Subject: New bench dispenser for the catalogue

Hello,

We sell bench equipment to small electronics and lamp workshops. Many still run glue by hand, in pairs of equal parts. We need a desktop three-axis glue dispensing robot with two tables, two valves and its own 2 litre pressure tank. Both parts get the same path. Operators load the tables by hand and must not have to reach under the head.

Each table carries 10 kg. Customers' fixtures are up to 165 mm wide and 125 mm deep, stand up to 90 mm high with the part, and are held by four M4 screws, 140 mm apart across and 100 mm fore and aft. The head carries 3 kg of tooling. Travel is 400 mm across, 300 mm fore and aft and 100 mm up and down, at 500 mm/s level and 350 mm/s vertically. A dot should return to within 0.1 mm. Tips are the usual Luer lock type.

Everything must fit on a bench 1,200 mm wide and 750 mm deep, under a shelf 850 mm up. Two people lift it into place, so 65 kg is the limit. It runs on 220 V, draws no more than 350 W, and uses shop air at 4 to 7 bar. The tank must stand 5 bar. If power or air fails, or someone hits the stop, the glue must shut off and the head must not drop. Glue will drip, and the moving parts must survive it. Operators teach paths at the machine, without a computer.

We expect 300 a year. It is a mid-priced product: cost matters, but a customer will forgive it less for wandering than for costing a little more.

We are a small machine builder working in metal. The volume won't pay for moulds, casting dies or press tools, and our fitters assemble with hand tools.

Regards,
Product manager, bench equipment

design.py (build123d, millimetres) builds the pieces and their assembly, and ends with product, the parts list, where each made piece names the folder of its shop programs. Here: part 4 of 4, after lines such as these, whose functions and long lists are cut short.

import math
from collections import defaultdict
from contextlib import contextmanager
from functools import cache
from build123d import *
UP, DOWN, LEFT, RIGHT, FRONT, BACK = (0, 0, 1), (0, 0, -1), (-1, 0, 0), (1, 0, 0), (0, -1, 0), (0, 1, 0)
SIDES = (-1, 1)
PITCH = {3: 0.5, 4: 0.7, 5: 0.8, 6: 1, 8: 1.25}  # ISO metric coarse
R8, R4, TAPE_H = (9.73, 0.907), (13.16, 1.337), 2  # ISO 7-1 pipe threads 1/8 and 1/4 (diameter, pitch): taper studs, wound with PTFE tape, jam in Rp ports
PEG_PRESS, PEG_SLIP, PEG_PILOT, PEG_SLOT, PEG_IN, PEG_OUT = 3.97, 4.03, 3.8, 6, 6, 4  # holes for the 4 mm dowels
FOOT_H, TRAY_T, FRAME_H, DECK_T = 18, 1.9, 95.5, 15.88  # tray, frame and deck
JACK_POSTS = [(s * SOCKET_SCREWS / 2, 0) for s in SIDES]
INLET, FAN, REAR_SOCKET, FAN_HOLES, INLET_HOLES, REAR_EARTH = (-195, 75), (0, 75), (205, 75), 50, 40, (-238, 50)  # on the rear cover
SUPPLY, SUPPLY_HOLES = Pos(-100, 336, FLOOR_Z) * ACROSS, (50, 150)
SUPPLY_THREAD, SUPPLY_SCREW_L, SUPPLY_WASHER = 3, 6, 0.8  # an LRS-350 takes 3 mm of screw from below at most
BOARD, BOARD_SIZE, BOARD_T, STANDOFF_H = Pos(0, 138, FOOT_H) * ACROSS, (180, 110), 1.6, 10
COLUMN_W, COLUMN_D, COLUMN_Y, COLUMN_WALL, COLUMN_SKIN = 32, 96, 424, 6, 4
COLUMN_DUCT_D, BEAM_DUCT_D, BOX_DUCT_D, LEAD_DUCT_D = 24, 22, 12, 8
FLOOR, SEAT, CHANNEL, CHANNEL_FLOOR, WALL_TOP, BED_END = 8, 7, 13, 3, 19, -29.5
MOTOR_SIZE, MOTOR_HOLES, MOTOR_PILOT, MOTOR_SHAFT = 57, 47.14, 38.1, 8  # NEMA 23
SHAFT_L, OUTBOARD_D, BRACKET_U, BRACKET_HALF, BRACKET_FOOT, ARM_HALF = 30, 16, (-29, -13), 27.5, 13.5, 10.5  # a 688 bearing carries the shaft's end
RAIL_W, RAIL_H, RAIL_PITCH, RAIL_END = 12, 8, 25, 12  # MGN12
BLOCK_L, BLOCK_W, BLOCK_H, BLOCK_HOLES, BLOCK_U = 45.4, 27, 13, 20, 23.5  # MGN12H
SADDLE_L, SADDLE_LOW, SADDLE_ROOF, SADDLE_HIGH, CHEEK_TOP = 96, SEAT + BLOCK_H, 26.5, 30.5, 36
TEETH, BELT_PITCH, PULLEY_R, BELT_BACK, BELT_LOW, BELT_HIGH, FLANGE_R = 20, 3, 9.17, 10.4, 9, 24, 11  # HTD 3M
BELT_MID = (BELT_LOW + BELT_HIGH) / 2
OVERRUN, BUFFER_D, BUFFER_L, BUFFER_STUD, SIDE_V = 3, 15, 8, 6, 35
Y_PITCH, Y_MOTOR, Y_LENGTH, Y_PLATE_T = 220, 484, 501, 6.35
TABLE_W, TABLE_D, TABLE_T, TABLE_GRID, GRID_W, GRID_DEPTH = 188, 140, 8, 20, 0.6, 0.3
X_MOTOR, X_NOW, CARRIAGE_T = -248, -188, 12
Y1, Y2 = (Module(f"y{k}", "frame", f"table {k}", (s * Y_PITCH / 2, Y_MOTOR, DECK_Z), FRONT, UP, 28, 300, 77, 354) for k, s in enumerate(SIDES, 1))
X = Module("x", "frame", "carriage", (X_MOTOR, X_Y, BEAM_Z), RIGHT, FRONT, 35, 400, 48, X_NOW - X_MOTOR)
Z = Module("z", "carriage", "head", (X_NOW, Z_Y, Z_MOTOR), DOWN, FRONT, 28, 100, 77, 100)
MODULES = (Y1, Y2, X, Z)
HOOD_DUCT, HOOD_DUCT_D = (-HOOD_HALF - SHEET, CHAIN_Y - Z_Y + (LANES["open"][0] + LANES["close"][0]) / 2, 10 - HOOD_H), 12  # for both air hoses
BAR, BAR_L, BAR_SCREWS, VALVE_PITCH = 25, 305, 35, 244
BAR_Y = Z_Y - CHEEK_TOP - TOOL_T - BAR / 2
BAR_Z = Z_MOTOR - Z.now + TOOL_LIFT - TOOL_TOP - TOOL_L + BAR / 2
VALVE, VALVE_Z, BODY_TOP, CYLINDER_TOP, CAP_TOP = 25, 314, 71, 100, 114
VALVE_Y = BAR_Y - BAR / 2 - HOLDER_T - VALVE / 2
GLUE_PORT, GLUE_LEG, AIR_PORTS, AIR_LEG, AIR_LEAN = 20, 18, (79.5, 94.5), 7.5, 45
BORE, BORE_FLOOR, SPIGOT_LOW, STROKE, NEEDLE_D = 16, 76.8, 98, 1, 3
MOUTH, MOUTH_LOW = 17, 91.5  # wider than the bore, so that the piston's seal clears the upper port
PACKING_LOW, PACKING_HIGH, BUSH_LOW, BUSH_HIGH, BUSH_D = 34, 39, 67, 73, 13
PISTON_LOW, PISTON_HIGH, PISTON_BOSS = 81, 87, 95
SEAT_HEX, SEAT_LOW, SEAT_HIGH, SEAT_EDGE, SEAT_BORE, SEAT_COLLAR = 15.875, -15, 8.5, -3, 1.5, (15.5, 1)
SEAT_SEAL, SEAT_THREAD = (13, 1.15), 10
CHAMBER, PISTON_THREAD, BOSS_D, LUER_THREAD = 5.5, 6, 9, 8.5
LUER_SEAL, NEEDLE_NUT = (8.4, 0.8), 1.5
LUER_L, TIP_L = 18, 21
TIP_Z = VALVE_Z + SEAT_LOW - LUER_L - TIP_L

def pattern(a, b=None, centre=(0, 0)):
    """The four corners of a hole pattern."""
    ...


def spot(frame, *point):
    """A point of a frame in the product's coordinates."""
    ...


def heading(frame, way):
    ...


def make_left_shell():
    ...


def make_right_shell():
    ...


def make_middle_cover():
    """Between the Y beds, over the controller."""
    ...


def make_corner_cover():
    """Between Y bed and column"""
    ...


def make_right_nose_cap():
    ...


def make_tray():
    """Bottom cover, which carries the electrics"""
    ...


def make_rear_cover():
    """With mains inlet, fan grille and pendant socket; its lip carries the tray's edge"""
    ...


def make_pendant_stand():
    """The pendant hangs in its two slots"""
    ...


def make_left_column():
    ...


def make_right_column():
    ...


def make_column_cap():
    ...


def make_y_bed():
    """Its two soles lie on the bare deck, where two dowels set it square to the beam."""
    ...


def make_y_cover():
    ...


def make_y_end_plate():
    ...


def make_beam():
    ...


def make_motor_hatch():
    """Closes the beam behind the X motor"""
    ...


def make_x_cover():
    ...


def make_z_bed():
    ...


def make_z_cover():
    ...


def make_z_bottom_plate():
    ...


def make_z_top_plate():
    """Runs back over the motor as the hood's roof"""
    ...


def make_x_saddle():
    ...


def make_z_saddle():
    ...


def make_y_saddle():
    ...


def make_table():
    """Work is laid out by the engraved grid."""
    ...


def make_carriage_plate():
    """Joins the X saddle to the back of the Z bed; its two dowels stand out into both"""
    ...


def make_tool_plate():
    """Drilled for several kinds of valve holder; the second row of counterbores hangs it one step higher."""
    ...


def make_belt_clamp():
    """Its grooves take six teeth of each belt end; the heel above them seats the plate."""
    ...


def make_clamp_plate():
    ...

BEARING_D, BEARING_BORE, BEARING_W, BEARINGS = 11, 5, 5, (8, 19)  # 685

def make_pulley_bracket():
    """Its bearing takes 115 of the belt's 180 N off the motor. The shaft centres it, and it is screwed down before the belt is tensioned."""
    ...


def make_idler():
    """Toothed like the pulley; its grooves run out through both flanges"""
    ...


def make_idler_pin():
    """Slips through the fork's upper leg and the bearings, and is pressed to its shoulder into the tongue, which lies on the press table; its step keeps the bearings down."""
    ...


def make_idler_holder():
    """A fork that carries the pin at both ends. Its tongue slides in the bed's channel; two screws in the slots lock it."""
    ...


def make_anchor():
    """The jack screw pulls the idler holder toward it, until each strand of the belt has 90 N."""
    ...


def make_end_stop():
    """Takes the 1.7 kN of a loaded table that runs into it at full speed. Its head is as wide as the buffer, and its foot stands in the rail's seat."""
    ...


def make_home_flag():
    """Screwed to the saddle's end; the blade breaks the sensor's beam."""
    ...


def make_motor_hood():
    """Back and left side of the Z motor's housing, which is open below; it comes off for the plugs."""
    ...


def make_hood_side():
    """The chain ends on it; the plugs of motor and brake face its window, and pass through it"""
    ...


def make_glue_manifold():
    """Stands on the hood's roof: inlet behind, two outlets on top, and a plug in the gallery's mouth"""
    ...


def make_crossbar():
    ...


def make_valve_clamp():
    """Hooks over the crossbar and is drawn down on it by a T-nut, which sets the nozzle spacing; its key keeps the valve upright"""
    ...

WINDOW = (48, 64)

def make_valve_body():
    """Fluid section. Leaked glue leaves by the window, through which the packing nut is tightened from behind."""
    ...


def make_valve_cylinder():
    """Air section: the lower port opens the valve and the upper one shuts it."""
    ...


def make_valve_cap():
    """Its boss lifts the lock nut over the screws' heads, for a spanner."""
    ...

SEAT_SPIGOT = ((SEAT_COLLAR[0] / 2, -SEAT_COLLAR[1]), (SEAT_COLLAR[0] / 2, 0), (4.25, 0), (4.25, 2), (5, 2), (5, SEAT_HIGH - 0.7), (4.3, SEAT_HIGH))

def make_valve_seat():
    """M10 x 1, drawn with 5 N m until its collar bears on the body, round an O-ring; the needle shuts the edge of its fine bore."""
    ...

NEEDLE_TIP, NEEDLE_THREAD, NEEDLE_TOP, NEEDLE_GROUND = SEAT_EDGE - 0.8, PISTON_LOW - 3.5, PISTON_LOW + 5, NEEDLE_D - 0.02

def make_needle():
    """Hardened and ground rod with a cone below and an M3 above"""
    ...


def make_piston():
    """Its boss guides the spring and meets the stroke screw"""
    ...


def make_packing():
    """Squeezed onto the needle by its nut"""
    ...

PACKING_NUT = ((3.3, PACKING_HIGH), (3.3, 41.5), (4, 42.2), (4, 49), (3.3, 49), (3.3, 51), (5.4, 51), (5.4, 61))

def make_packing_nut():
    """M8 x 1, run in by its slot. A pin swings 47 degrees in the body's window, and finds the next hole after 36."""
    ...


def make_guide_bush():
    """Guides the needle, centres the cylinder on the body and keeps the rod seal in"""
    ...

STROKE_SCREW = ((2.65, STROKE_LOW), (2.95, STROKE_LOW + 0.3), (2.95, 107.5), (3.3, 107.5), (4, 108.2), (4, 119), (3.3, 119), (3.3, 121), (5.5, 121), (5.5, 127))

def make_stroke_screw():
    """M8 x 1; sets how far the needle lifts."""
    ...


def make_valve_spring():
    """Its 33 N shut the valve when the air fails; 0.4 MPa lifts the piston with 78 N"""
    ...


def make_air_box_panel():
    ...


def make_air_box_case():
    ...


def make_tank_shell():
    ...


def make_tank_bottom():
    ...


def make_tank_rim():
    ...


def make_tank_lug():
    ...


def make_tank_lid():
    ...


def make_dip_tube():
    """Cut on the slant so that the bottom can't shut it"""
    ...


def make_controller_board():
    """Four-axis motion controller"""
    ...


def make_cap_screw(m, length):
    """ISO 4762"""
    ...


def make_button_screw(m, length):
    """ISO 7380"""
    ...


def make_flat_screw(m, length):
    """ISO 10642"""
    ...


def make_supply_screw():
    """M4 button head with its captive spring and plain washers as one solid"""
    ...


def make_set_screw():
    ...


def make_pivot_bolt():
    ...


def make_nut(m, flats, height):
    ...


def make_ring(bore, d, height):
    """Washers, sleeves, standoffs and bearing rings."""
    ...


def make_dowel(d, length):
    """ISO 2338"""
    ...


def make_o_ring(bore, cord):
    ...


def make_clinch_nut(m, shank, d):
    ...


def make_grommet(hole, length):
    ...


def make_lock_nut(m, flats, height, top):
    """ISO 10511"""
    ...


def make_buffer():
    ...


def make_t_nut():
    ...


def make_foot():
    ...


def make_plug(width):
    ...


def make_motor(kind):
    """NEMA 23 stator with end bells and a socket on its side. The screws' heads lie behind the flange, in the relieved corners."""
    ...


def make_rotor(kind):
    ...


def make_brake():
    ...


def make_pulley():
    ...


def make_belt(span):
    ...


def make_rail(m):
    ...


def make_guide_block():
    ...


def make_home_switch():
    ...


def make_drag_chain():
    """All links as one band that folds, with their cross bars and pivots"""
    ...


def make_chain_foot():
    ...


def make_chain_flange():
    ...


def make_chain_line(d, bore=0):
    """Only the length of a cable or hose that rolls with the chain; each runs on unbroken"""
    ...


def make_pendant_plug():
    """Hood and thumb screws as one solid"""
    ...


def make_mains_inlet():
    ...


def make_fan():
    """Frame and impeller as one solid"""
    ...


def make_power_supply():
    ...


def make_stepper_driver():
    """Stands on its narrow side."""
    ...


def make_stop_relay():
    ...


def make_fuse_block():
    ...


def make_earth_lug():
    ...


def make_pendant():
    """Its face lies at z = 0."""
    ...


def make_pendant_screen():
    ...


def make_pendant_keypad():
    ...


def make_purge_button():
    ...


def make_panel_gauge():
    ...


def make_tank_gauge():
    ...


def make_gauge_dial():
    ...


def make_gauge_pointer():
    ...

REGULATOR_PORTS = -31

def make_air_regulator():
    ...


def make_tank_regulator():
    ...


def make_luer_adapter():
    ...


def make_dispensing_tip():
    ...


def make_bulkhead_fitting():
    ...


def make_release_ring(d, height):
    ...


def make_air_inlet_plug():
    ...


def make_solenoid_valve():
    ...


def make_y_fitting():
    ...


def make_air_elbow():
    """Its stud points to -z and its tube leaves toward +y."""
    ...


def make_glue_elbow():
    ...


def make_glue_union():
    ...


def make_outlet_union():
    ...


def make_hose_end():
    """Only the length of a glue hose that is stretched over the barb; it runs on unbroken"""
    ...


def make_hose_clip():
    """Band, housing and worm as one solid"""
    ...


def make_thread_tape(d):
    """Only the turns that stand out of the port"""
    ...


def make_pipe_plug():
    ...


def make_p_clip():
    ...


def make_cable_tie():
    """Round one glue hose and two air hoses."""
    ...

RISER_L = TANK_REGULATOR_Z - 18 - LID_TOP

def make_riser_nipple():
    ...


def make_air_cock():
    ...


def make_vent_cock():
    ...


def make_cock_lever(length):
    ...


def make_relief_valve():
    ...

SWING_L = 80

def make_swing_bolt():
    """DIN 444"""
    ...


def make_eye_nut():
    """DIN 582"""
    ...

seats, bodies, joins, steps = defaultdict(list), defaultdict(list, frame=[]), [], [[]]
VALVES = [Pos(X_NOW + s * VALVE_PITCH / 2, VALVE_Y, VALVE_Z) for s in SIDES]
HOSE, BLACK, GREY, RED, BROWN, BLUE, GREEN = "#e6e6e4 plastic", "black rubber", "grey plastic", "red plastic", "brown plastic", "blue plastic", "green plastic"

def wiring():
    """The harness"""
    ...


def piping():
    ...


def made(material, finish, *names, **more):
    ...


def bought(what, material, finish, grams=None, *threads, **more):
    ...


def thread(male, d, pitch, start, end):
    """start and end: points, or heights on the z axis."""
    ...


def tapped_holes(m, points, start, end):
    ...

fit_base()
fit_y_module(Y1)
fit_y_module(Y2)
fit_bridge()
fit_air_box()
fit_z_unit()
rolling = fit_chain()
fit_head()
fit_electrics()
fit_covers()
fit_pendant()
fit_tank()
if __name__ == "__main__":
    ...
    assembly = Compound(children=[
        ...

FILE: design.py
        *[place * make_right_nose_cap() for place in seats["Right nose cap"]],  # Right nose cap
        *[place * make_left_shell() for place in seats["Left shell"]],  # Left shell
        *[place * make_right_shell() for place in seats["Right shell"]],  # Right shell
        *[place * make_middle_cover() for place in seats["Middle cover"]],  # Middle cover
        *[place * make_corner_cover() for place in seats["Corner cover"]],  # Corner cover
        *[place * make_y_bed() for place in seats["Y bed"]],  # Y bed
        *[place * make_rail(Y1) for place in seats["Y rail"]],  # Y rail
        *[place * make_guide_block() for place in seats["Y guide block"]],  # Y guide block
        *[place * make_motor("Y") for place in seats["Y motor"]],  # Y motor
        *[place * make_rotor("Y") for place in seats["Y rotor"]],  # Y rotor
        *[place * make_pulley() for place in seats["Pulley"]],  # Pulley
        *[place * make_pulley_bracket() for place in seats["Pulley bracket"]],  # Pulley bracket
        *[place * make_ring(MOTOR_SHAFT, 10.6, BEARING_W) for place in seats["Pulley bearing inner ring"]],  # Pulley bearing inner ring
        *[place * make_ring(11, OUTBOARD_D, BEARING_W) for place in seats["Pulley bearing outer ring"]],  # Pulley bearing outer ring
        *[place * make_plug(14) for place in seats["Motor plug"]],  # Motor plug
        *[place * make_plug(8) for place in seats["Brake plug"]],  # Brake plug
        *[place * make_idler_holder() for place in seats["Idler holder"]],  # Idler holder
        *[place * make_idler_pin() for place in seats["Idler pin"]],  # Idler pin
        *[place * make_idler() for place in seats["Idler"]],  # Idler
        *[place * make_ring(BEARING_BORE, 6.9, BEARING_W) for place in seats["Bearing inner ring"]],  # Bearing inner ring
        *[place * make_ring(7.3, BEARING_D, BEARING_W) for place in seats["Bearing outer ring"]],  # Bearing outer ring
        *[place * make_ring(5.1, 7, BEARINGS[1] - BEARINGS[0] - BEARING_W) for place in seats["Idler spacer"]],  # Idler spacer
        *[place * make_ring(5.1, 7, BEARINGS[0] - SEAT) for place in seats["Idler shim"]],  # Idler shim
        *[place * make_anchor() for place in seats["Anchor"]],  # Anchor
        *[place * make_belt(Y1.idler) for place in seats["Y belt"]],  # Y belt
        *[place * make_belt_clamp() for place in seats["Belt clamp"]],  # Belt clamp
        *[place * make_clamp_plate() for place in seats["Clamp plate"]],  # Clamp plate
        *[place * make_home_switch() for place in seats["Home switch"]],  # Home switch
        *[place * make_y_saddle() for place in seats["Y saddle"]],  # Y saddle
        *[place * make_home_flag() for place in seats["Home flag"]],  # Home flag
        *[place * make_buffer() for place in seats["Buffer"]],  # Buffer
        *[place * make_end_stop() for place in seats["End stop"]],  # End stop
        *[place * make_y_cover() for place in seats["Y cover"]],  # Y cover
        *[place * make_y_end_plate() for place in seats["Y end plate"]],  # Y end plate
        *[place * make_table() for place in seats["Table"]],  # Table
        *[place * make_dowel(5, 16) for place in seats["Dowel"]],  # Dowel
        *[place * make_dowel(4, PEG_IN + PEG_OUT) for place in seats["Short dowel"]],  # Short dowel
        *[place * make_dowel(4, CARRIAGE_T + 2 * PEG_OUT) for place in seats["Long dowel"]],  # Long dowel
        *[place * make_left_column() for place in seats["Left column"]],  # Left column
        *[place * make_column_cap() for place in seats["Column cap"]],  # Column cap
        *[place * make_beam() for place in seats["Beam"]],  # Beam
        *[place * make_rail(X) for place in seats["X rail"]],  # X rail
        *[place * make_guide_block() for place in seats["X guide block"]],  # X guide block
        *[place * make_motor("X") for place in seats["X motor"]],  # X motor
        *[place * make_rotor("X") for place in seats["X rotor"]],  # X rotor
        *[place * make_belt(X.idler) for place in seats["X belt"]],  # X belt
        *[place * make_x_saddle() for place in seats["X saddle"]],  # X saddle
        *[place * make_motor_hatch() for place in seats["Motor hatch"]],  # Motor hatch
        *[place * make_right_column() for place in seats["Right column"]],  # Right column
        *[place * make_x_cover() for place in seats["X cover"]],  # X cover
        *[place * make_carriage_plate() for place in seats["Carriage plate"]],  # Carriage plate
        *[place * make_air_box_case() for place in seats["Air box case"]],  # Air box case
        *[place * make_solenoid_valve() for place in seats["Solenoid valve"]],  # Solenoid valve
        *[place * make_air_box_panel() for place in seats["Air box panel"]],  # Air box panel
        *[place * make_bulkhead_fitting() for place in seats["Bulkhead fitting"]],  # Bulkhead fitting
        *[place * make_release_ring(12, 2) for place in seats["Bulkhead ring"]],  # Bulkhead ring
        *[place * make_air_inlet_plug() for place in seats["Air inlet plug"]],  # Air inlet plug
        *[place * make_nut(12, 15, 3) for place in seats["Panel nut M12"]],  # Panel nut M12
        *[place * make_purge_button() for place in seats["Purge button"]],  # Purge button
        *[place * make_panel_gauge() for place in seats["Panel gauge"]],  # Panel gauge
        *[place * make_gauge_dial() for place in seats["Gauge dial"]],  # Gauge dial
        *[place * make_gauge_pointer() for place in seats["Gauge pointer"]],  # Gauge pointer
        *[place * make_ring(40, 48, 6) for place in seats["Gauge ring nut"]],  # Gauge ring nut
        *[place * make_air_regulator() for place in seats["Air regulator"]],  # Air regulator
        *[place * make_ring(30, 38, 6) for place in seats["Regulator ring nut"]],  # Regulator ring nut
        *[place * make_z_bed() for place in seats["Z bed"]],  # Z bed
        *[place * make_rail(Z) for place in seats["Z rail"]],  # Z rail
        *[place * make_guide_block() for place in seats["Z guide block"]],  # Z guide block
        *[place * make_motor("Z") for place in seats["Z motor"]],  # Z motor
        *[place * make_rotor("Z") for place in seats["Z rotor"]],  # Z rotor
        *[place * make_brake() for place in seats["Z brake"]],  # Z brake
        *[place * make_belt(Z.idler) for place in seats["Z belt"]],  # Z belt
        *[place * make_z_saddle() for place in seats["Z saddle"]],  # Z saddle
        *[place * make_z_top_plate() for place in seats["Z top plate"]],  # Z top plate
        *[place * make_z_bottom_plate() for place in seats["Z bottom plate"]],  # Z bottom plate
        *[place * make_z_cover() for place in seats["Z cover"]],  # Z cover
        *[place * make_motor_hood() for place in seats["Motor hood"]],  # Motor hood
        *[place * make_hood_side() for place in seats["Hood side"]],  # Hood side
        *[place * make_glue_manifold() for place in seats["Glue manifold"]],  # Glue manifold
        *[place * make_chain_foot() for place in seats["Chain foot"]],  # Chain foot
        *[place * make_chain_flange() for place in seats["Chain flange"]],  # Chain flange
        *[place * make_drag_chain() for place in seats["Drag chain"]],  # Drag chain
        *[place * make_chain_line(4.5) for place in seats["Chain cable"]],  # Chain cable
        *[place * make_chain_line(3) for place in seats["Thin chain cable"]],  # Thin chain cable
        *[place * make_chain_line(4, 2.5) for place in seats["Chain air hose"]],  # Chain air hose
        *[place * make_crossbar() for place in seats["Crossbar"]],  # Crossbar
        *[place * make_t_nut() for place in seats["T-nut"]],  # T-nut
        *[place * make_tool_plate() for place in seats["Tool plate"]],  # Tool plate
        *[place * make_valve_clamp() for place in seats["Valve clamp"]],  # Valve clamp
        *[place * make_valve_body() for place in seats["Valve body"]],  # Valve body
        *[place * make_o_ring(10, 1.5) for place in seats["Seat seal"]],  # Seat seal
        *[place * make_valve_seat() for place in seats["Valve seat"]],  # Valve seat
        *[place * make_packing() for place in seats["Packing"]],  # Packing
        *[place * make_packing_nut() for place in seats["Packing nut"]],  # Packing nut
        *[place * make_guide_bush() for place in seats["Guide bush"]],  # Guide bush
        *[place * make_o_ring(3, 1.5) for place in seats["Rod seal"]],  # Rod seal
        *[place * make_valve_cylinder() for place in seats["Valve cylinder"]],  # Valve cylinder
        *[place * make_needle() for place in seats["Needle"]],  # Needle
        *[place * make_nut(3, 5.5, NEEDLE_NUT) for place in seats["Needle nut"]],  # Needle nut
        *[place * make_piston() for place in seats["Piston"]],  # Piston
        *[place * make_o_ring(13, 1.5) for place in seats["Piston seal"]],  # Piston seal
        *[place * make_valve_spring() for place in seats["Valve spring"]],  # Valve spring
        *[place * make_o_ring(MOUTH, 1.5) for place in seats["Cap seal"]],  # Cap seal
        *[place * make_valve_cap() for place in seats["Valve cap"]],  # Valve cap
        *[place * make_stroke_screw() for place in seats["Stroke screw"]],  # Stroke screw
        *[place * make_nut(8, 13, 4) for place in seats["Lock nut"]],  # Lock nut
        *[place * make_o_ring(6, 1) for place in seats["Outlet seal"]],  # Outlet seal
        *[place * make_luer_adapter() for place in seats["Luer adapter"]],  # Luer adapter
        *[place * make_dispensing_tip() for place in seats["Dispensing tip"]],  # Dispensing tip
        *[place * make_air_elbow() for place in seats["Air elbow"]],  # Air elbow
        *[place * make_glue_elbow() for place in seats["Glue elbow"]],  # Glue elbow
        *[place * make_glue_union() for place in seats["Glue union"]],  # Glue union
        *[place * make_hose_end() for place in seats["Glue hose end"]],  # Glue hose end
        *[place * make_hose_clip() for place in seats["Hose clip"]],  # Hose clip
        *[place * make_thread_tape(R8[0]) for place in seats["Thread tape"]],  # Thread tape
        *[place * make_thread_tape(R4[0]) for place in seats["Wide thread tape"]],  # Wide thread tape
        *[place * make_pipe_plug() for place in seats["Pipe plug"]],  # Pipe plug
        *[place * make_p_clip() for place in seats["P-clip"]],  # P-clip
        *[place * make_cable_tie() for place in seats["Cable tie"]],  # Cable tie
        *[place * make_y_fitting() for place in seats["Y fitting"]],  # Y fitting
        *[place * make_release_ring(10, 5) for place in seats["Y fitting ring"]],  # Y fitting ring
        *[place * make_tray() for place in seats["Tray"]],  # Tray
        *[place * make_clinch_nut(3, 4.2, 6.3) for place in seats["Clinch nut M3"]],  # Clinch nut M3
        *[place * make_clinch_nut(4, 5.4, 7.9) for place in seats["Clinch nut M4"]],  # Clinch nut M4
        *[place * make_grommet(LEAD_DUCT_D, SEAT) for place in seats["Bed grommet"]],  # Bed grommet
        *[place * make_grommet(LEAD_DUCT_D, COLUMN_WALL) for place in seats["Lead grommet"]],  # Lead grommet
        *[place * make_grommet(BOX_DUCT_D, COLUMN_WALL) for place in seats["Air box grommet"]],  # Air box grommet
        *[place * make_grommet(BEAM_DUCT_D, COLUMN_WALL) for place in seats["Beam grommet"]],  # Beam grommet
        *[place * make_grommet(COLUMN_DUCT_D, 20) for place in seats["Column grommet"]],  # Column grommet
        *[place * make_grommet(HOOD_DUCT_D, COLUMN_WALL) for place in seats["Hood grommet"]],  # Hood grommet
        *[place * make_ring(3, 4.2, STANDOFF_H) for place in seats["Standoff"]],  # Standoff
        *[place * make_ring(0, 4, 12) for place in seats["Earth stud"]],  # Earth stud
        *[place * make_earth_lug() for place in seats["Earth lug"]],  # Earth lug
        *[place * make_lock_nut(4, 7, 3.2, 5) for place in seats["Earth nut"]],  # Earth nut
        *[place * make_power_supply() for place in seats["Power supply"]],  # Power supply
        *[place * make_supply_screw() for place in seats["Supply screw"]],  # Supply screw
        *[place * make_stepper_driver() for place in seats["Stepper driver"]],  # Stepper driver
        *[place * make_stop_relay() for place in seats["Stop relay"]],  # Stop relay
        *[place * make_fuse_block() for place in seats["Fuse block"]],  # Fuse block
        *[place * make_controller_board() for place in seats["Controller board"]],  # Controller board
        *[place * make_foot() for place in seats["Foot"]],  # Foot
        *[place * make_rear_cover() for place in seats["Rear cover"]],  # Rear cover
        *[place * make_mains_inlet() for place in seats["Mains inlet"]],  # Mains inlet
        *[place * make_fan() for place in seats["Fan"]],  # Fan
        *[place * make_pendant_stand() for place in seats["Pendant stand"]],  # Pendant stand
        *[place * make_pendant() for place in seats["Pendant"]],  # Pendant
        *[place * make_pendant_screen() for place in seats["Pendant screen"]],  # Pendant screen
        *[place * make_pendant_keypad() for place in seats["Pendant keypad"]],  # Pendant keypad
        *[place * make_pendant_plug() for place in seats["Pendant plug"]],  # Pendant plug
        *[place * make_tank_shell() for place in seats["Tank shell"]],  # Tank shell
        *[place * make_tank_bottom() for place in seats["Tank bottom"]],  # Tank bottom
        *[place * make_tank_rim() for place in seats["Tank rim"]],  # Tank rim
        *[place * make_tank_lug() for place in seats["Tank lug"]],  # Tank lug
        *[place * make_swing_bolt() for place in seats["Swing bolt"]],  # Swing bolt
        *[place * make_pivot_bolt() for place in seats["Pivot bolt"]],  # Pivot bolt
        *[place * make_lock_nut(8, 13, 6.8, 9.2) for place in seats["Pivot nut"]],  # Pivot nut
        *[place * make_o_ring(116, 3.5) for place in seats["Lid seal"]],  # Lid seal
        *[place * make_tank_lid() for place in seats["Tank lid"]],  # Tank lid
        *[place * make_outlet_union() for place in seats["Outlet union"]],  # Outlet union
        *[place * make_dip_tube() for place in seats["Dip tube"]],  # Dip tube
        *[place * make_relief_valve() for place in seats["Relief valve"]],  # Relief valve
        *[place * make_vent_cock() for place in seats["Vent cock"]],  # Vent cock
        *[place * make_cock_lever(28) for place in seats["Vent lever"]],  # Vent lever
        *[place * make_riser_nipple() for place in seats["Riser nipple"]],  # Riser nipple
        *[place * make_eye_nut() for place in seats["Eye nut"]],  # Eye nut
        *[place * make_tank_regulator() for place in seats["Tank regulator"]],  # Tank regulator
        *[place * make_tank_gauge() for place in seats["Tank gauge"]],  # Tank gauge
        *[place * make_air_cock() for place in seats["Air cock"]],  # Air cock
        *[place * make_cock_lever(42) for place in seats["Air cock lever"]],  # Air cock lever
        *[place * make_release_ring(12, 2) for place in seats["Air cock ring"]],  # Air cock ring
        *[place * make_button_screw(3, 5) for place in seats["Button screw M3x5"]],  # Button screw M3x5
        *[place * make_button_screw(3, 6) for place in seats["Button screw M3x6"]],  # Button screw M3x6
        *[place * make_button_screw(4, 10) for place in seats["Button screw M4x10"]],  # Button screw M4x10
        *[place * make_button_screw(4, 6) for place in seats["Button screw M4x6"]],  # Button screw M4x6
        *[place * make_button_screw(4, 8) for place in seats["Button screw M4x8"]],  # Button screw M4x8
        *[place * make_cap_screw(3, 10) for place in seats["Cap screw M3x10"]],  # Cap screw M3x10
        *[place * make_cap_screw(3, 16) for place in seats["Cap screw M3x16 with thread lock"]],  # Cap screw M3x16 with thread lock
        *[place * make_cap_screw(3, 20) for place in seats["Cap screw M3x20"]],  # Cap screw M3x20
        *[place * make_cap_screw(3, 25) for place in seats["Cap screw M3x25"]],  # Cap screw M3x25

        *[place * make_cap_screw(3, 45) for place in seats["Cap screw M3x45"]],  # Cap screw M3x45
        *[place * make_cap_screw(3, 8) for place in seats["Cap screw M3x8 with thread lock"]],  # Cap screw M3x8 with thread lock
        *[place * make_cap_screw(4, 10) for place in seats["Cap screw M4x10 with thread lock"]],  # Cap screw M4x10 with thread lock
        *[place * make_cap_screw(4, 12) for place in seats["Cap screw M4x12 with thread lock"]],  # Cap screw M4x12 with thread lock
        *[place * make_cap_screw(4, 16) for place in seats["Cap screw M4x16"]],  # Cap screw M4x16
        *[place * make_cap_screw(4, 20) for place in seats["Cap screw M4x20 with thread lock"]],  # Cap screw M4x20 with thread lock
        *[place * make_cap_screw(4, 25) for place in seats["Cap screw M4x25"]],  # Cap screw M4x25
        *[place * make_cap_screw(4, 35) for place in seats["Cap screw M4x35"]],  # Cap screw M4x35
        *[place * make_cap_screw(5, 10) for place in seats["Cap screw M5x10 with thread lock"]],  # Cap screw M5x10 with thread lock
        *[place * make_cap_screw(5, 12) for place in seats["Cap screw M5x12 with thread lock"]],  # Cap screw M5x12 with thread lock
        *[place * make_cap_screw(5, 16) for place in seats["Cap screw M5x16 with thread lock"]],  # Cap screw M5x16 with thread lock
        *[place * make_cap_screw(5, 20) for place in seats["Cap screw M5x20 with thread lock"]],  # Cap screw M5x20 with thread lock
        *[place * make_cap_screw(6, 16) for place in seats["Cap screw M6x16"]],  # Cap screw M6x16
        *[place * make_cap_screw(8, 20) for place in seats["Cap screw M8x20 with thread lock"]],  # Cap screw M8x20 with thread lock
        *[place * make_flat_screw(3, 10) for place in seats["Flat screw M3x10 with thread lock"]],  # Flat screw M3x10 with thread lock
        *[place * make_flat_screw(3, 16) for place in seats["Flat screw M3x16"]],  # Flat screw M3x16
        *[place * make_flat_screw(3, 8) for place in seats["Flat screw M3x8"]],  # Flat screw M3x8
        *[place * make_flat_screw(4, 25) for place in seats["Flat screw M4x25"]],  # Flat screw M4x25
        *[place * make_flat_screw(6, 25) for place in seats["Flat screw M6x25"]],  # Flat screw M6x25
        *[place * make_set_screw() for place in seats["Set screw M3x4 with thread lock"]],  # Set screw M3x4 with thread lock
    ])

    PROFILE, PLATE, ANODISED, POWDER, STAINLESS = "aluminium 6063-T6", "aluminium 6061-T6", "#d9d9dd anodised aluminium", "#c9c9ce paint", "stainless steel"
    STANDARD = {"Cap": "ISO4762", "Button": "ISO7380", "Flat": "ISO10642", "Set": "ISO4026"}
    MOTORS = {"Y": ("NEMA 23 stepper motor 57 x 76, 2 N m, 3 A, shaft 30 long", 780, 320), "X": ("NEMA 23 stepper motor 57 x 56, 1.2 N m, 3 A, shaft 30 long", 500, 210),
              "Z": ("NEMA 23 stepper motor 57 x 76, 2 N m, 3 A, shaft 30 long, with power-off brake 2 N m 24 V", 780, 330)}
    GAUGE, PENDANT_NAME, STOP_NAME = "pressure gauge 40 mm, 0 to 1 MPa", "teach pendant with 3.2 inch screen, RS-232, 5 V 1 W", "emergency stop button 22 mm, 2 NC, 24 V 3 A"
    SWITCH_NAME, Y_NAME, BULKHEAD_NAME = "KCD4 rocker switch, two-pole, 250 V 16 A", "push-in Y fitting for 4 mm tube", "self-sealing push-in bulkhead fitting for 4 mm tube"
    pieces = {
        **made(PROFILE, ANODISED, "Nose", "Left column", "Right column", "Beam", "X cover", "Y bed", "Y cover", "Z bed", "Z cover", "Crossbar"),
        **made(PROFILE, "aluminium", "Left frame", "Right frame"),
        **made(PLATE, "aluminium", "Deck", "Anchor", "End stop", "Belt clamp", "Idler", "Pulley bracket"),
        **made(PLATE, ANODISED, "Y end plate", "Y saddle", "X saddle", "Z saddle", "Carriage plate", "Z top plate", "Z bottom plate", "Tool plate", "Valve clamp", "Valve cylinder", "Glue manifold"),
        **made(PLATE, "#b4b4ba anodised aluminium", "Table"),
        **made("aluminium 5052-H32", ANODISED, "Left nose cap", "Right nose cap", "Column cap", "Motor hatch"),
        **made("steel DC01", POWDER, "Left shell", "Right shell", "Middle cover", "Corner cover", "Rear cover", "Motor hood", "Hood side", "Air box panel", "Air box case"),
        **made("structural steel S355", POWDER, "Pendant stand"),
        **made("galvanised steel DX51D", "zinc steel", "Tray", "Home flag"),
        **made("mild steel S235", "zinc steel", "Clamp plate"),
        **made("aluminium 7075-T6", "aluminium", "Idler holder"),
        **made("stainless steel 303", STAINLESS, "Idler pin"),
        **made(PLATE, "#d98a1c anodised aluminium", "Valve body", threads=[thread(False, 10, 1, SEAT_SEAL[1], SEAT_THREAD), thread(False, 8, 1, WINDOW[0], WINDOW[0] - 8)]),
        **made(PLATE, ANODISED, "Valve cap", threads=[thread(False, 8, 1, CAP_TOP, CAP_TOP - 8)]),
        **made("stainless steel 303", STAINLESS, "Valve seat", threads=[thread(True, 10, 1, SEAT_SPIGOT[4][1], SEAT_HIGH)]),
        **made("stainless steel 420", STAINLESS, "Needle", threads=[thread(True, 3, 0.5, NEEDLE_THREAD + 0.8, NEEDLE_TOP)]),
        **made("stainless steel 303", STAINLESS, "Packing nut", threads=[thread(True, 8, 1, PACKING_NUT[1][1], PACKING_NUT[3][1])]),
        **made("stainless steel 303", STAINLESS, "Stroke screw", threads=[thread(True, 8, 1, STROKE_SCREW[3][1], STROKE_SCREW[5][1])]),
        **made("brass C360", "brass", "Piston", threads=[thread(False, 3, 0.5, PISTON_LOW, PISTON_LOW + PISTON_THREAD)]),
        **made("brass C360", "brass", "Guide bush"),
        **made("PTFE", "white plastic", "Packing"),
        **made("stainless steel 304", STAINLESS, "Valve spring", "Tank shell", "Tank bottom", "Tank rim", "Tank lug", "Tank lid", "Dip tube"),
        **made("FR4", "green plastic", "Controller board"),
        **{name: {"bought": f"{STANDARD[name.split()[0]]} {name.split()[2]}", "finish": "zinc steel"} for name in seats if " screw M" in name},
        **{name: {"bought": what} for name, what in {
            "Dowel": "ISO2338 5x16", "Short dowel": "ISO2338 4x10", "Long dowel": "ISO2338 4x20", "Pulley bearing inner ring": "BEARING 688", "Pulley bearing outer ring": "BEARING 688",
            "Needle nut": "ISO4035 M3", "Bearing inner ring": "BEARING 685", "Bearing outer ring": "BEARING 685", "Lock nut": "ISO4035 M8x1",
            "Clinch nut M3": "CLINCH M3", "Clinch nut M4": "CLINCH M4", "Standoff": f"STANDOFF M3x{STANDOFF_H}", "Earth stud": "STUD M4x12", "Earth nut": "ISO10511 M4"}.items()},
        **{name: {"bought": what, "material": "rubber NBR"} for name, what in {"Rod seal": "ORING 3x1.5", "Piston seal": "ORING 13x1.5", "Cap seal": f"ORING {MOUTH}x1.5"}.items()},
        **{name + " grommet": bought(f"cable grommet for a {d} mm hole", "rubber EPDM", BLACK)
           for name, d in (("Bed", LEAD_DUCT_D), ("Lead", LEAD_DUCT_D), ("Air box", BOX_DUCT_D), ("Beam", BEAM_DUCT_D), ("Column", COLUMN_DUCT_D), ("Hood", HOOD_DUCT_D))},
        "Outlet seal": {"bought": "ORING 6x1", "material": "rubber FKM"},
        "Seat seal": {"bought": "ORING 10x1.5", "material": "rubber FKM"},
        "Lid seal": {"bought": "ORING 116x3.5", "material": "rubber FKM"},
        "Pivot bolt": bought("ISO4017 M8x30", "stainless steel 304", STAINLESS),
        "Pivot nut": bought("ISO10511 M8", "stainless steel 304", STAINLESS),
        "Swing bolt": bought("swing bolt DIN 444 M8 x 80", "stainless steel 304", STAINLESS, None, thread(True, 8, 1.25, 45, SWING_L)),
        "Eye nut": bought("eye nut DIN 582 M8", "stainless steel 304", STAINLESS, None, thread(False, 8, 1.25, 0, 12.5)),
        "T-nut": bought("T-slot nut M5 for a 6 mm slot", "steel", "zinc steel", None, thread(False, 5, 0.8, 1.5, -3.5)),
        "Foot": bought("rubber machine foot 39 x 18 with M8 steel stud", "rubber NR", BLACK, 35, thread(True, 8, 1.25, FOOT_H, FOOT_H + 14)),
        "Idler spacer": bought("spacer sleeve 5.1 x 7 x 6", "steel", "steel"),
        "Idler shim": bought("shim ring 5.1 x 7 x 1", "steel", "steel"),
        "Buffer": bought(f"polyurethane buffer {BUFFER_D} x {BUFFER_L}, 90 Shore A, on a base disc with M4 steel stud", "TPU", "#c9a23a plastic", 4, thread(True, 4, 0.7, 0, -BUFFER_STUD)),
        "Pulley": bought("timing pulley HTD 3M, 3 mm pitch, 20 teeth, for 15 mm belt", "aluminium", "aluminium", None,
                         thread(False, 3, 0.5, (4, 0, BELT_MID), (8.5, 0, BELT_MID)), thread(False, 3, 0.5, (0, 4, BELT_MID), (0, 8.5, BELT_MID))),
        "Drag chain": bought("drag chain 18 x 32, R 35, with snap-open cross bars", "PA6", "black plastic", flexible=True),
        "Chain foot": bought("drag chain end link with foot and strain relief", "PA6", "black plastic"),
        "Chain flange": bought("drag chain end link with flange and strain relief", "PA6", "black plastic"),
        "Chain cable": bought("chain-flex cable 4 x 0.34 mm2", "TPU", BLACK, 18),
        "Thin chain cable": bought("chain-flex cable 3 x 0.14 mm2", "TPU", BLACK, 8),
        "Chain air hose": bought("air hose 4 x 2.5", "TPU", HOSE),
        "Z brake": bought(MOTORS["Z"][0], "steel", "blackened steel", 450),
        "Motor plug": bought("latching motor plug, four-pole, 5 A", "PA6 V0", "white plastic", 3),
        "Brake plug": bought("latching brake plug, two-pole, 2 A", "PA6 V0", "white plastic", 2),
        "Home switch": bought("slotted photoelectric home switch, NPN, 24 V 15 mA", "PBT-GF30", "black plastic", 4),
        "Push button": bought("metal push button 19 mm, 1 NO, 24 V 2 A", "stainless steel 304", STAINLESS, 22, thread(True, 19, 1, 0, -16)),
        "Button nut": bought("panel nut M19 x 1", "brass", "chrome", None, thread(False, 19, 1, 0, 3)),
        "Emergency stop switch": bought(STOP_NAME, "PA6", "#f0a814 plastic", 30, thread(True, 22, 1, 0, -18)),
        "Stop mushroom": bought(STOP_NAME, "PA6", "#d0101a plastic", 8),
        "Stop nut": bought("knurled ring nut M22 x 1", "PA6", "black plastic", None, thread(False, 22, 1, 0, 5)),
        "Mains switch": bought(SWITCH_NAME, "PA6 V0", "black plastic", 12),
        "Rocker": bought(SWITCH_NAME, "PC V0", "#c8101a plastic", 2),
        "Socket shell": bought("DE-9 socket", "steel", "chrome", 5, *tapped_holes(3, JACK_POSTS, 0, -4)),
        "Socket insert": bought("DE-9 socket", "PBT-GF30", "#2f6fb2 plastic", 1),
        "Pendant plug": bought("DE-9 plug with hood and two thumb screws", "PVC", "black plastic", 15, *[thread(True, 3, 0.5, (*p, 7), (*p, 3)) for p in JACK_POSTS]),
        "Jack post": bought("D-sub jack post M3", "brass", "chrome", None, thread(True, 3, 0.5, 0, -7), thread(False, 3, 0.5, 4.5, 0.5)),
        "Mains inlet": bought("IEC C14 mains inlet with 5 A fuse and filter, 250 V", "PA6 V0", "black plastic", 55),
        "Fan": bought("fan 60 x 20, 24 V 2 W, with M4 inserts", "PBT-GF30", "black plastic", 45, *tapped_holes(4, pattern(FAN_HOLES), 0, 20)),
        "Power supply": bought("enclosed power supply LRS-350-24, 220 V to 24 V 14.6 A", "aluminium", "aluminium", 760, *tapped_holes(4, pattern(*SUPPLY_HOLES), 0, SUPPLY_THREAD)),
        "Supply screw": bought(f"button head screw M4 x {SUPPLY_SCREW_L} with captive spring and plain washers", "steel", "zinc steel", None, thread(True, 4, PITCH[4], 0, 2 * SUPPLY_WASHER - SUPPLY_SCREW_L)),
        "Stepper driver": bought("stepper driver DM542 with fault output, 24 V 4.2 A", "aluminium", "black paint", 230),
        "Stop relay": bought("power relay 24 V 25 A with an off-delay of 0.2 s", "PBT-GF30 V0", "dark grey plastic", 90),
        "Fuse block": bought("blade fuse block 32 V with two feeds and a minus bar: two fuses of 2 A, four of 5 A", "PBT-GF30 V0", "black plastic", 60),
        "Earth lug": bought("crimp ring terminal M4", "copper", "zinc steel"),
        "Pendant": bought(PENDANT_NAME, "ABS", "black plastic", 230),
        "Pendant screen": bought(PENDANT_NAME, "glass", "#6a6869 plastic", 25),
        "Pendant keypad": bought(PENDANT_NAME, "PC", "#a9d3ee plastic", 12),
        "Purge button": bought("push button 12 mm, 1 NO, 24 V 1 A", "PA6", "black plastic", 5, thread(True, 12, 1, 0, -12)),
        "Panel nut M12": bought("panel nut M12 x 1", "brass", "brass", None, thread(False, 12, 1, 0, 3)),
        "Panel gauge": bought(GAUGE, "steel", "chrome", 60, thread(True, 40, 1.5, 0, -15)),
        "Tank gauge": bought(GAUGE, "steel", "black paint", 55, thread(True, *R8, -16, -24)),
        "Gauge dial": bought(GAUGE, "aluminium", "white paint"),
        "Gauge pointer": bought(GAUGE, "aluminium", "black paint"),
        "Gauge ring nut": bought("knurled ring nut M40 x 1.5", "PA6", "black plastic", None, thread(False, 40, 1.5, 0, 6)),
        "Air regulator": bought("panel air regulator 0.05 to 0.85 MPa with push-in ports", "aluminium", "black plastic", 160, thread(True, 30, 1.5, 0, 9)),
        "Regulator ring nut": bought("knurled ring nut M30 x 1.5", "PA6", "black plastic", None, thread(False, 30, 1.5, 0, 6)),
        "Solenoid valve": bought("5/2 solenoid valve 4V110 with push-in ports, 24 V 2.5 W", "aluminium", "aluminium", 120),
        "Bulkhead fitting": bought(BULKHEAD_NAME, "brass", "brass", None, thread(True, 12, 1, 0, -16)),
        "Bulkhead ring": bought(BULKHEAD_NAME, "acetal (POM)", "#1f2fb4 plastic"),
        "Air inlet plug": bought("quick-coupling air plug, bulkhead", "brass", "chrome", None, thread(True, 12, 1, 0, -16)),
        "Y fitting": bought(Y_NAME, "PBT-GF30", "black plastic"),
        "Y fitting ring": bought(Y_NAME, "acetal (POM)", "#1f2fb4 plastic"),
        "Air elbow": bought("push-in swivel elbow M5 for 4 mm tube", "brass", "black plastic", 4, thread(True, 5, 0.8, 0, -3.5)),
        "Glue elbow": bought("street elbow R1/8", "brass", "brass", None, thread(True, *R8, TAPE_H, -5), thread(False, *R8, (0, 23, GLUE_LEG), (0, 15, GLUE_LEG))),
        "Glue union": bought("hose barb R1/8 for 10 x 6.5 hose", "brass", "chrome", None, thread(True, *R8, TAPE_H, -5)),
        "Glue hose end": bought("polyurethane glue hose 10 x 6.5", "TPU", HOSE),
        "Hose clip": bought("worm-drive hose clip 8 to 12", "stainless steel 304", STAINLESS),
        "Thread tape": bought("PTFE thread tape, wound on R1/8", "PTFE", "white plastic"),
        "Wide thread tape": bought("PTFE thread tape, wound on R1/4", "PTFE", "white plastic"),
        "Pipe plug": bought("hexagon pipe plug R1/8", "brass", "brass", None, thread(True, *R8, TAPE_H, -5)),
        "P-clip": bought("P-clip for 10 mm hose", "PA6", "white plastic"),
        "Cable tie": bought("cable tie 3.6 wide", "PA6", "white plastic"),
        "Luer adapter": bought("Luer lock adapter M6", "stainless steel 304", "chrome", None, thread(True, 6, 1, 0, 7), thread(False, 7, 2.5, -LUER_L, 7 - LUER_L)),
        "Dispensing tip": bought("Luer lock dispensing tip 18 G", "PP", "#d8b4bc plastic", None, thread(True, 7, 2.5, 0, 7)),
        "Outlet union": bought("hose barb R1/4 for 10 x 6.5 hose, with dip tube ferrule", "stainless steel 304", STAINLESS, None, thread(True, *R4, TAPE_H, -5)),
        "Riser nipple": bought("long nipple R1/4", "brass", "brass", None, thread(True, *R4, TAPE_H, -7), thread(True, *R4, RISER_L - 1, RISER_L + 7)),
        "Tank regulator": bought("air regulator AR2000 Rp1/4, 0.02 to 0.4 MPa", "aluminium", "black plastic", 160, thread(True, 30, 1.5, 0, 9), thread(False, *R8, (18, 0, REGULATOR_PORTS), (10, 0, REGULATOR_PORTS)),
                                 *[thread(False, *R4, (0, s * 18, REGULATOR_PORTS), (0, s * 9, REGULATOR_PORTS)) for s in SIDES]),
        "Air cock": bought("ball cock R1/4 with push-in inlet", "brass", "brass", None, thread(True, *R4, TAPE_H, -7)),
        "Air cock lever": bought("ball cock R1/4 with push-in inlet", "steel", "#b4141a paint"),
        "Air cock ring": bought("ball cock R1/4 with push-in inlet", "acetal (POM)", "#1f2fb4 plastic"),
        "Vent cock": bought("ball cock R1/8", "brass", "brass", None, thread(True, *R8, TAPE_H, -7)),
        "Vent lever": bought("ball cock R1/8", "steel", "#b4141a paint"),
        "Relief valve": bought("safety relief valve R1/8, 0.5 MPa", "brass", "brass", None, thread(True, *R8, TAPE_H, -7)),
    }
    for m in MODULES:
        motor, stator_grams, rotor_grams = MOTORS[m.kind]
        guide = f"profile rail guide MGN12H, {2 * (m.rail_holes[-1] + RAIL_END):.0f} long"
        pieces |= {m.kind + " motor": bought(motor, "steel", "black paint", stator_grams),
                   m.kind + " rotor": bought(motor, "steel", "steel", rotor_grams),
                   m.kind + " rail": bought(guide, "bearing steel 100Cr6", "steel"),
                   m.kind + " guide block": bought(guide, "bearing steel 100Cr6", "steel", 54, *tapped_holes(3, pattern(BLOCK_HOLES), BLOCK_H, BLOCK_H - 3.5)),
                   m.kind + " belt": bought("toothed belt HTD 3M, 3 mm pitch, 15 wide, glass cord", "rubber CR", BLACK)}

    joints, couples, drives = [], [], []
    RATINGS = {"Y": (100, 170, 500), "X": (70, 120, 500), "Z": (120, 170, 350)}  # N running, N from rest, mm/s; Z needs 78 N to lift its full load at 3.5 m/s2
    for m, way in zip(MODULES, (BACK, BACK, RIGHT, UP)):
        sense = round(heading(m.frame, RIGHT).dot(Vector(way)))
        joints.append({"name": m.name, "type": "slide", "on": m.fixed, "moves": m.moving, "at": list(spot(m.saddle, 0, 0, SEAT + RAIL_H)), "axis": way,
                       "range": sorted(sense * (u - m.now) for u in (m.home, m.home + m.travel))})
        joints += [{"name": m.name + wheel, "type": "hinge", "on": m.fixed, "moves": m.name + wheel, "at": list(spot(m.frame, u, 0, BELT_MID)), "axis": list(heading(m.frame, UP))}
                   for wheel, u in ((" rotor", 0), (" idler", m.idler))]
        couples += [{"follows": m.name + " rotor", "drive": m.name, "ratio": -sense * 360 / (TEETH * BELT_PITCH), "between": [m.pulley, m.clamp], "belt": m.belt},
                    {"follows": m.name + " idler", "drive": m.name + " rotor", "between": [m.roller, m.pulley], "belt": m.belt}]
        drives.append({"joint": m.name, "by": m.motor, **dict(zip(("rated", "peak", "speed"), RATINGS[m.kind])), "brake": m is Z})
    joints += [{"name": f"valve {k}", "type": "slide", "on": "head", "moves": f"needle {k}", "at": list(spot(at, 0, 0, BUSH_LOW)), "axis": UP, "range": [0, STROKE], "holds_by": "load"}
               for k, at in enumerate(VALVES, 1)]
    under = VALVE_Y - Y_MOTOR + Y1.now
    at_work = lambda x, y: {"x": x - X_NOW, "y1": under + y, "y2": under + y}

    product = {
        "name": "Benchtop glue dispensing robot with two tables and two valves",
        "yearly": 300,
        "pieces": pieces,
        "bodies": bodies,
        "joins": joins,
        "joints": joints,
        "couples": couples,
        "drives": drives,
        "stops": [{"joint": f"valve {k}", "at": at, "between": [f"{a}-{k}", f"{b}-{k}"]} for k in (1, 2) for at, a, b in ((0, "Needle", "Valve seat"), (STROKE, "Piston", "Stroke screw"))],
        "springs": [{"copy": f"Valve spring-{k}", "from": ["head", list(spot(at, 0, 0, SPIGOT_LOW))], "to": [f"needle {k}", list(spot(at, 0, 0, PISTON_HIGH))]} for k, at in enumerate(VALVES, 1)],
        "slings": [[copy, "carriage", "frame"] for copy in rolling],  # the chain and its lines are fast to beam and carriage, and roll between them on a fixed radius
        "tools": [{"on": "Crossbar-1", "at": [X_NOW, BAR_Y, BAR_Z - BAR / 2], "payload_kg": 3},
                  *[{"on": f"Table-{k}", "at": list(spot(m.saddle, 0, 0, CHEEK_TOP + TABLE_T)), "payload_kg": 10} for k, m in enumerate((Y1, Y2), 1)]],
        # Mains 220 V 2 A: fused filter inlet - two-pole rocker - power supply (brown, blue).
        # Earth (green): inlet - its own stud on the tray; from the tray's second stud to supply, rear cover and nose.
        # 24 V 14.6 A from the supply, on 2 x 2.5 mm2 to the stop relay and the fuse block. One 2 A fuse feeds the controller (0.3 A), the other the fan (0.1 A) and the stop loop (0.4 A).
        # Switched 24 V 12 A from the stop relay to the fuse block: four 5 A fuses, each with 2 x 0.75 mm2 to a driver (3 A a phase, 4.2 A peak).
        # 0 V (black): drivers, controller, fan and the relay's coil return to the fuse block's minus bar, and that on 2.5 mm2 to the supply's minus.
        # 5 V 1 A and 3.3 V are made on the controller, for the drivers' step inputs, the pendant and the logic. It lifts the brake only while the Z driver's fault output reports ready.
        # Stop button: one contact feeds the controller's outputs for brake and solenoid, 0.2 A each, and the relay's coil; the other goes to the stop input.
        # Pressed, it shuts the valves and drops the brake at once (30 ms), while the motors hold; 0.2 s later the relay cuts the drivers.
        # Y motors and home switches: four- and three-core cables inside the base to their drivers and inputs. The four panel buttons: two cores each to their inputs.
        # X motor, X home switch, solenoid and the purge button beside its output: up the left column.
        # Z motor, brake and home switch: up the left column, out of the beam's top and through the chain into the hood, each on an unbroken cable of its own.
        # Air 0.4 to 0.7 MPa: shop lines plug into the air box's inlet and the tank's cock. Inlet - regulator - solenoid valve - two hoses - Y fittings - both valves.
        # Glue: dip tube - hose - manifold - both valves - tips.
        "cables": wiring() + piping(),
        "order": steps[0],
        "beside": ["Tank shell-1"],  # the tank stands on the bench
        "show": [{"move": at_work(-45, -40), "seconds": 1}, {"move": {"z": -76}, "seconds": 0.5}, {"move": {"valve 1": STROKE, "valve 2": STROKE}, "seconds": 0.1},
                 *[{"move": at_work(x, y), "seconds": 0.5} for x, y in ((45, -40), (45, 40), (-45, 40), (-45, -40))],
                 {"move": {"valve 1": 0, "valve 2": 0}, "seconds": 0.1}, {"move": {"z": 0}, "seconds": 0.5},
                 {"move": {"x": 300, "y1": 0}, "seconds": 0.9}, {"move": {"x": 0, "y2": 0}, "seconds": 1.1}],
        "spec": {
            "grams": 53000,
            "volts": 220, "watts": 350,
            "loads": [{"in": "Tank shell-1", "bar": 5}],
            "flows": [{"of": "glue", "bar": 3, "in": list(spot(at, 0, -VALVE / 2 - GLUE_LEG, GLUE_PORT + 44)), "out": list(spot(at, 0, 0, TIP_Z - VALVE_Z + 2)),
                       "open": {f"valve {k}": STROKE}, "shut": {f"valve {k}": 0}, "bore": 0.4} for k, at in enumerate(VALVES, 1)],
        },
    }
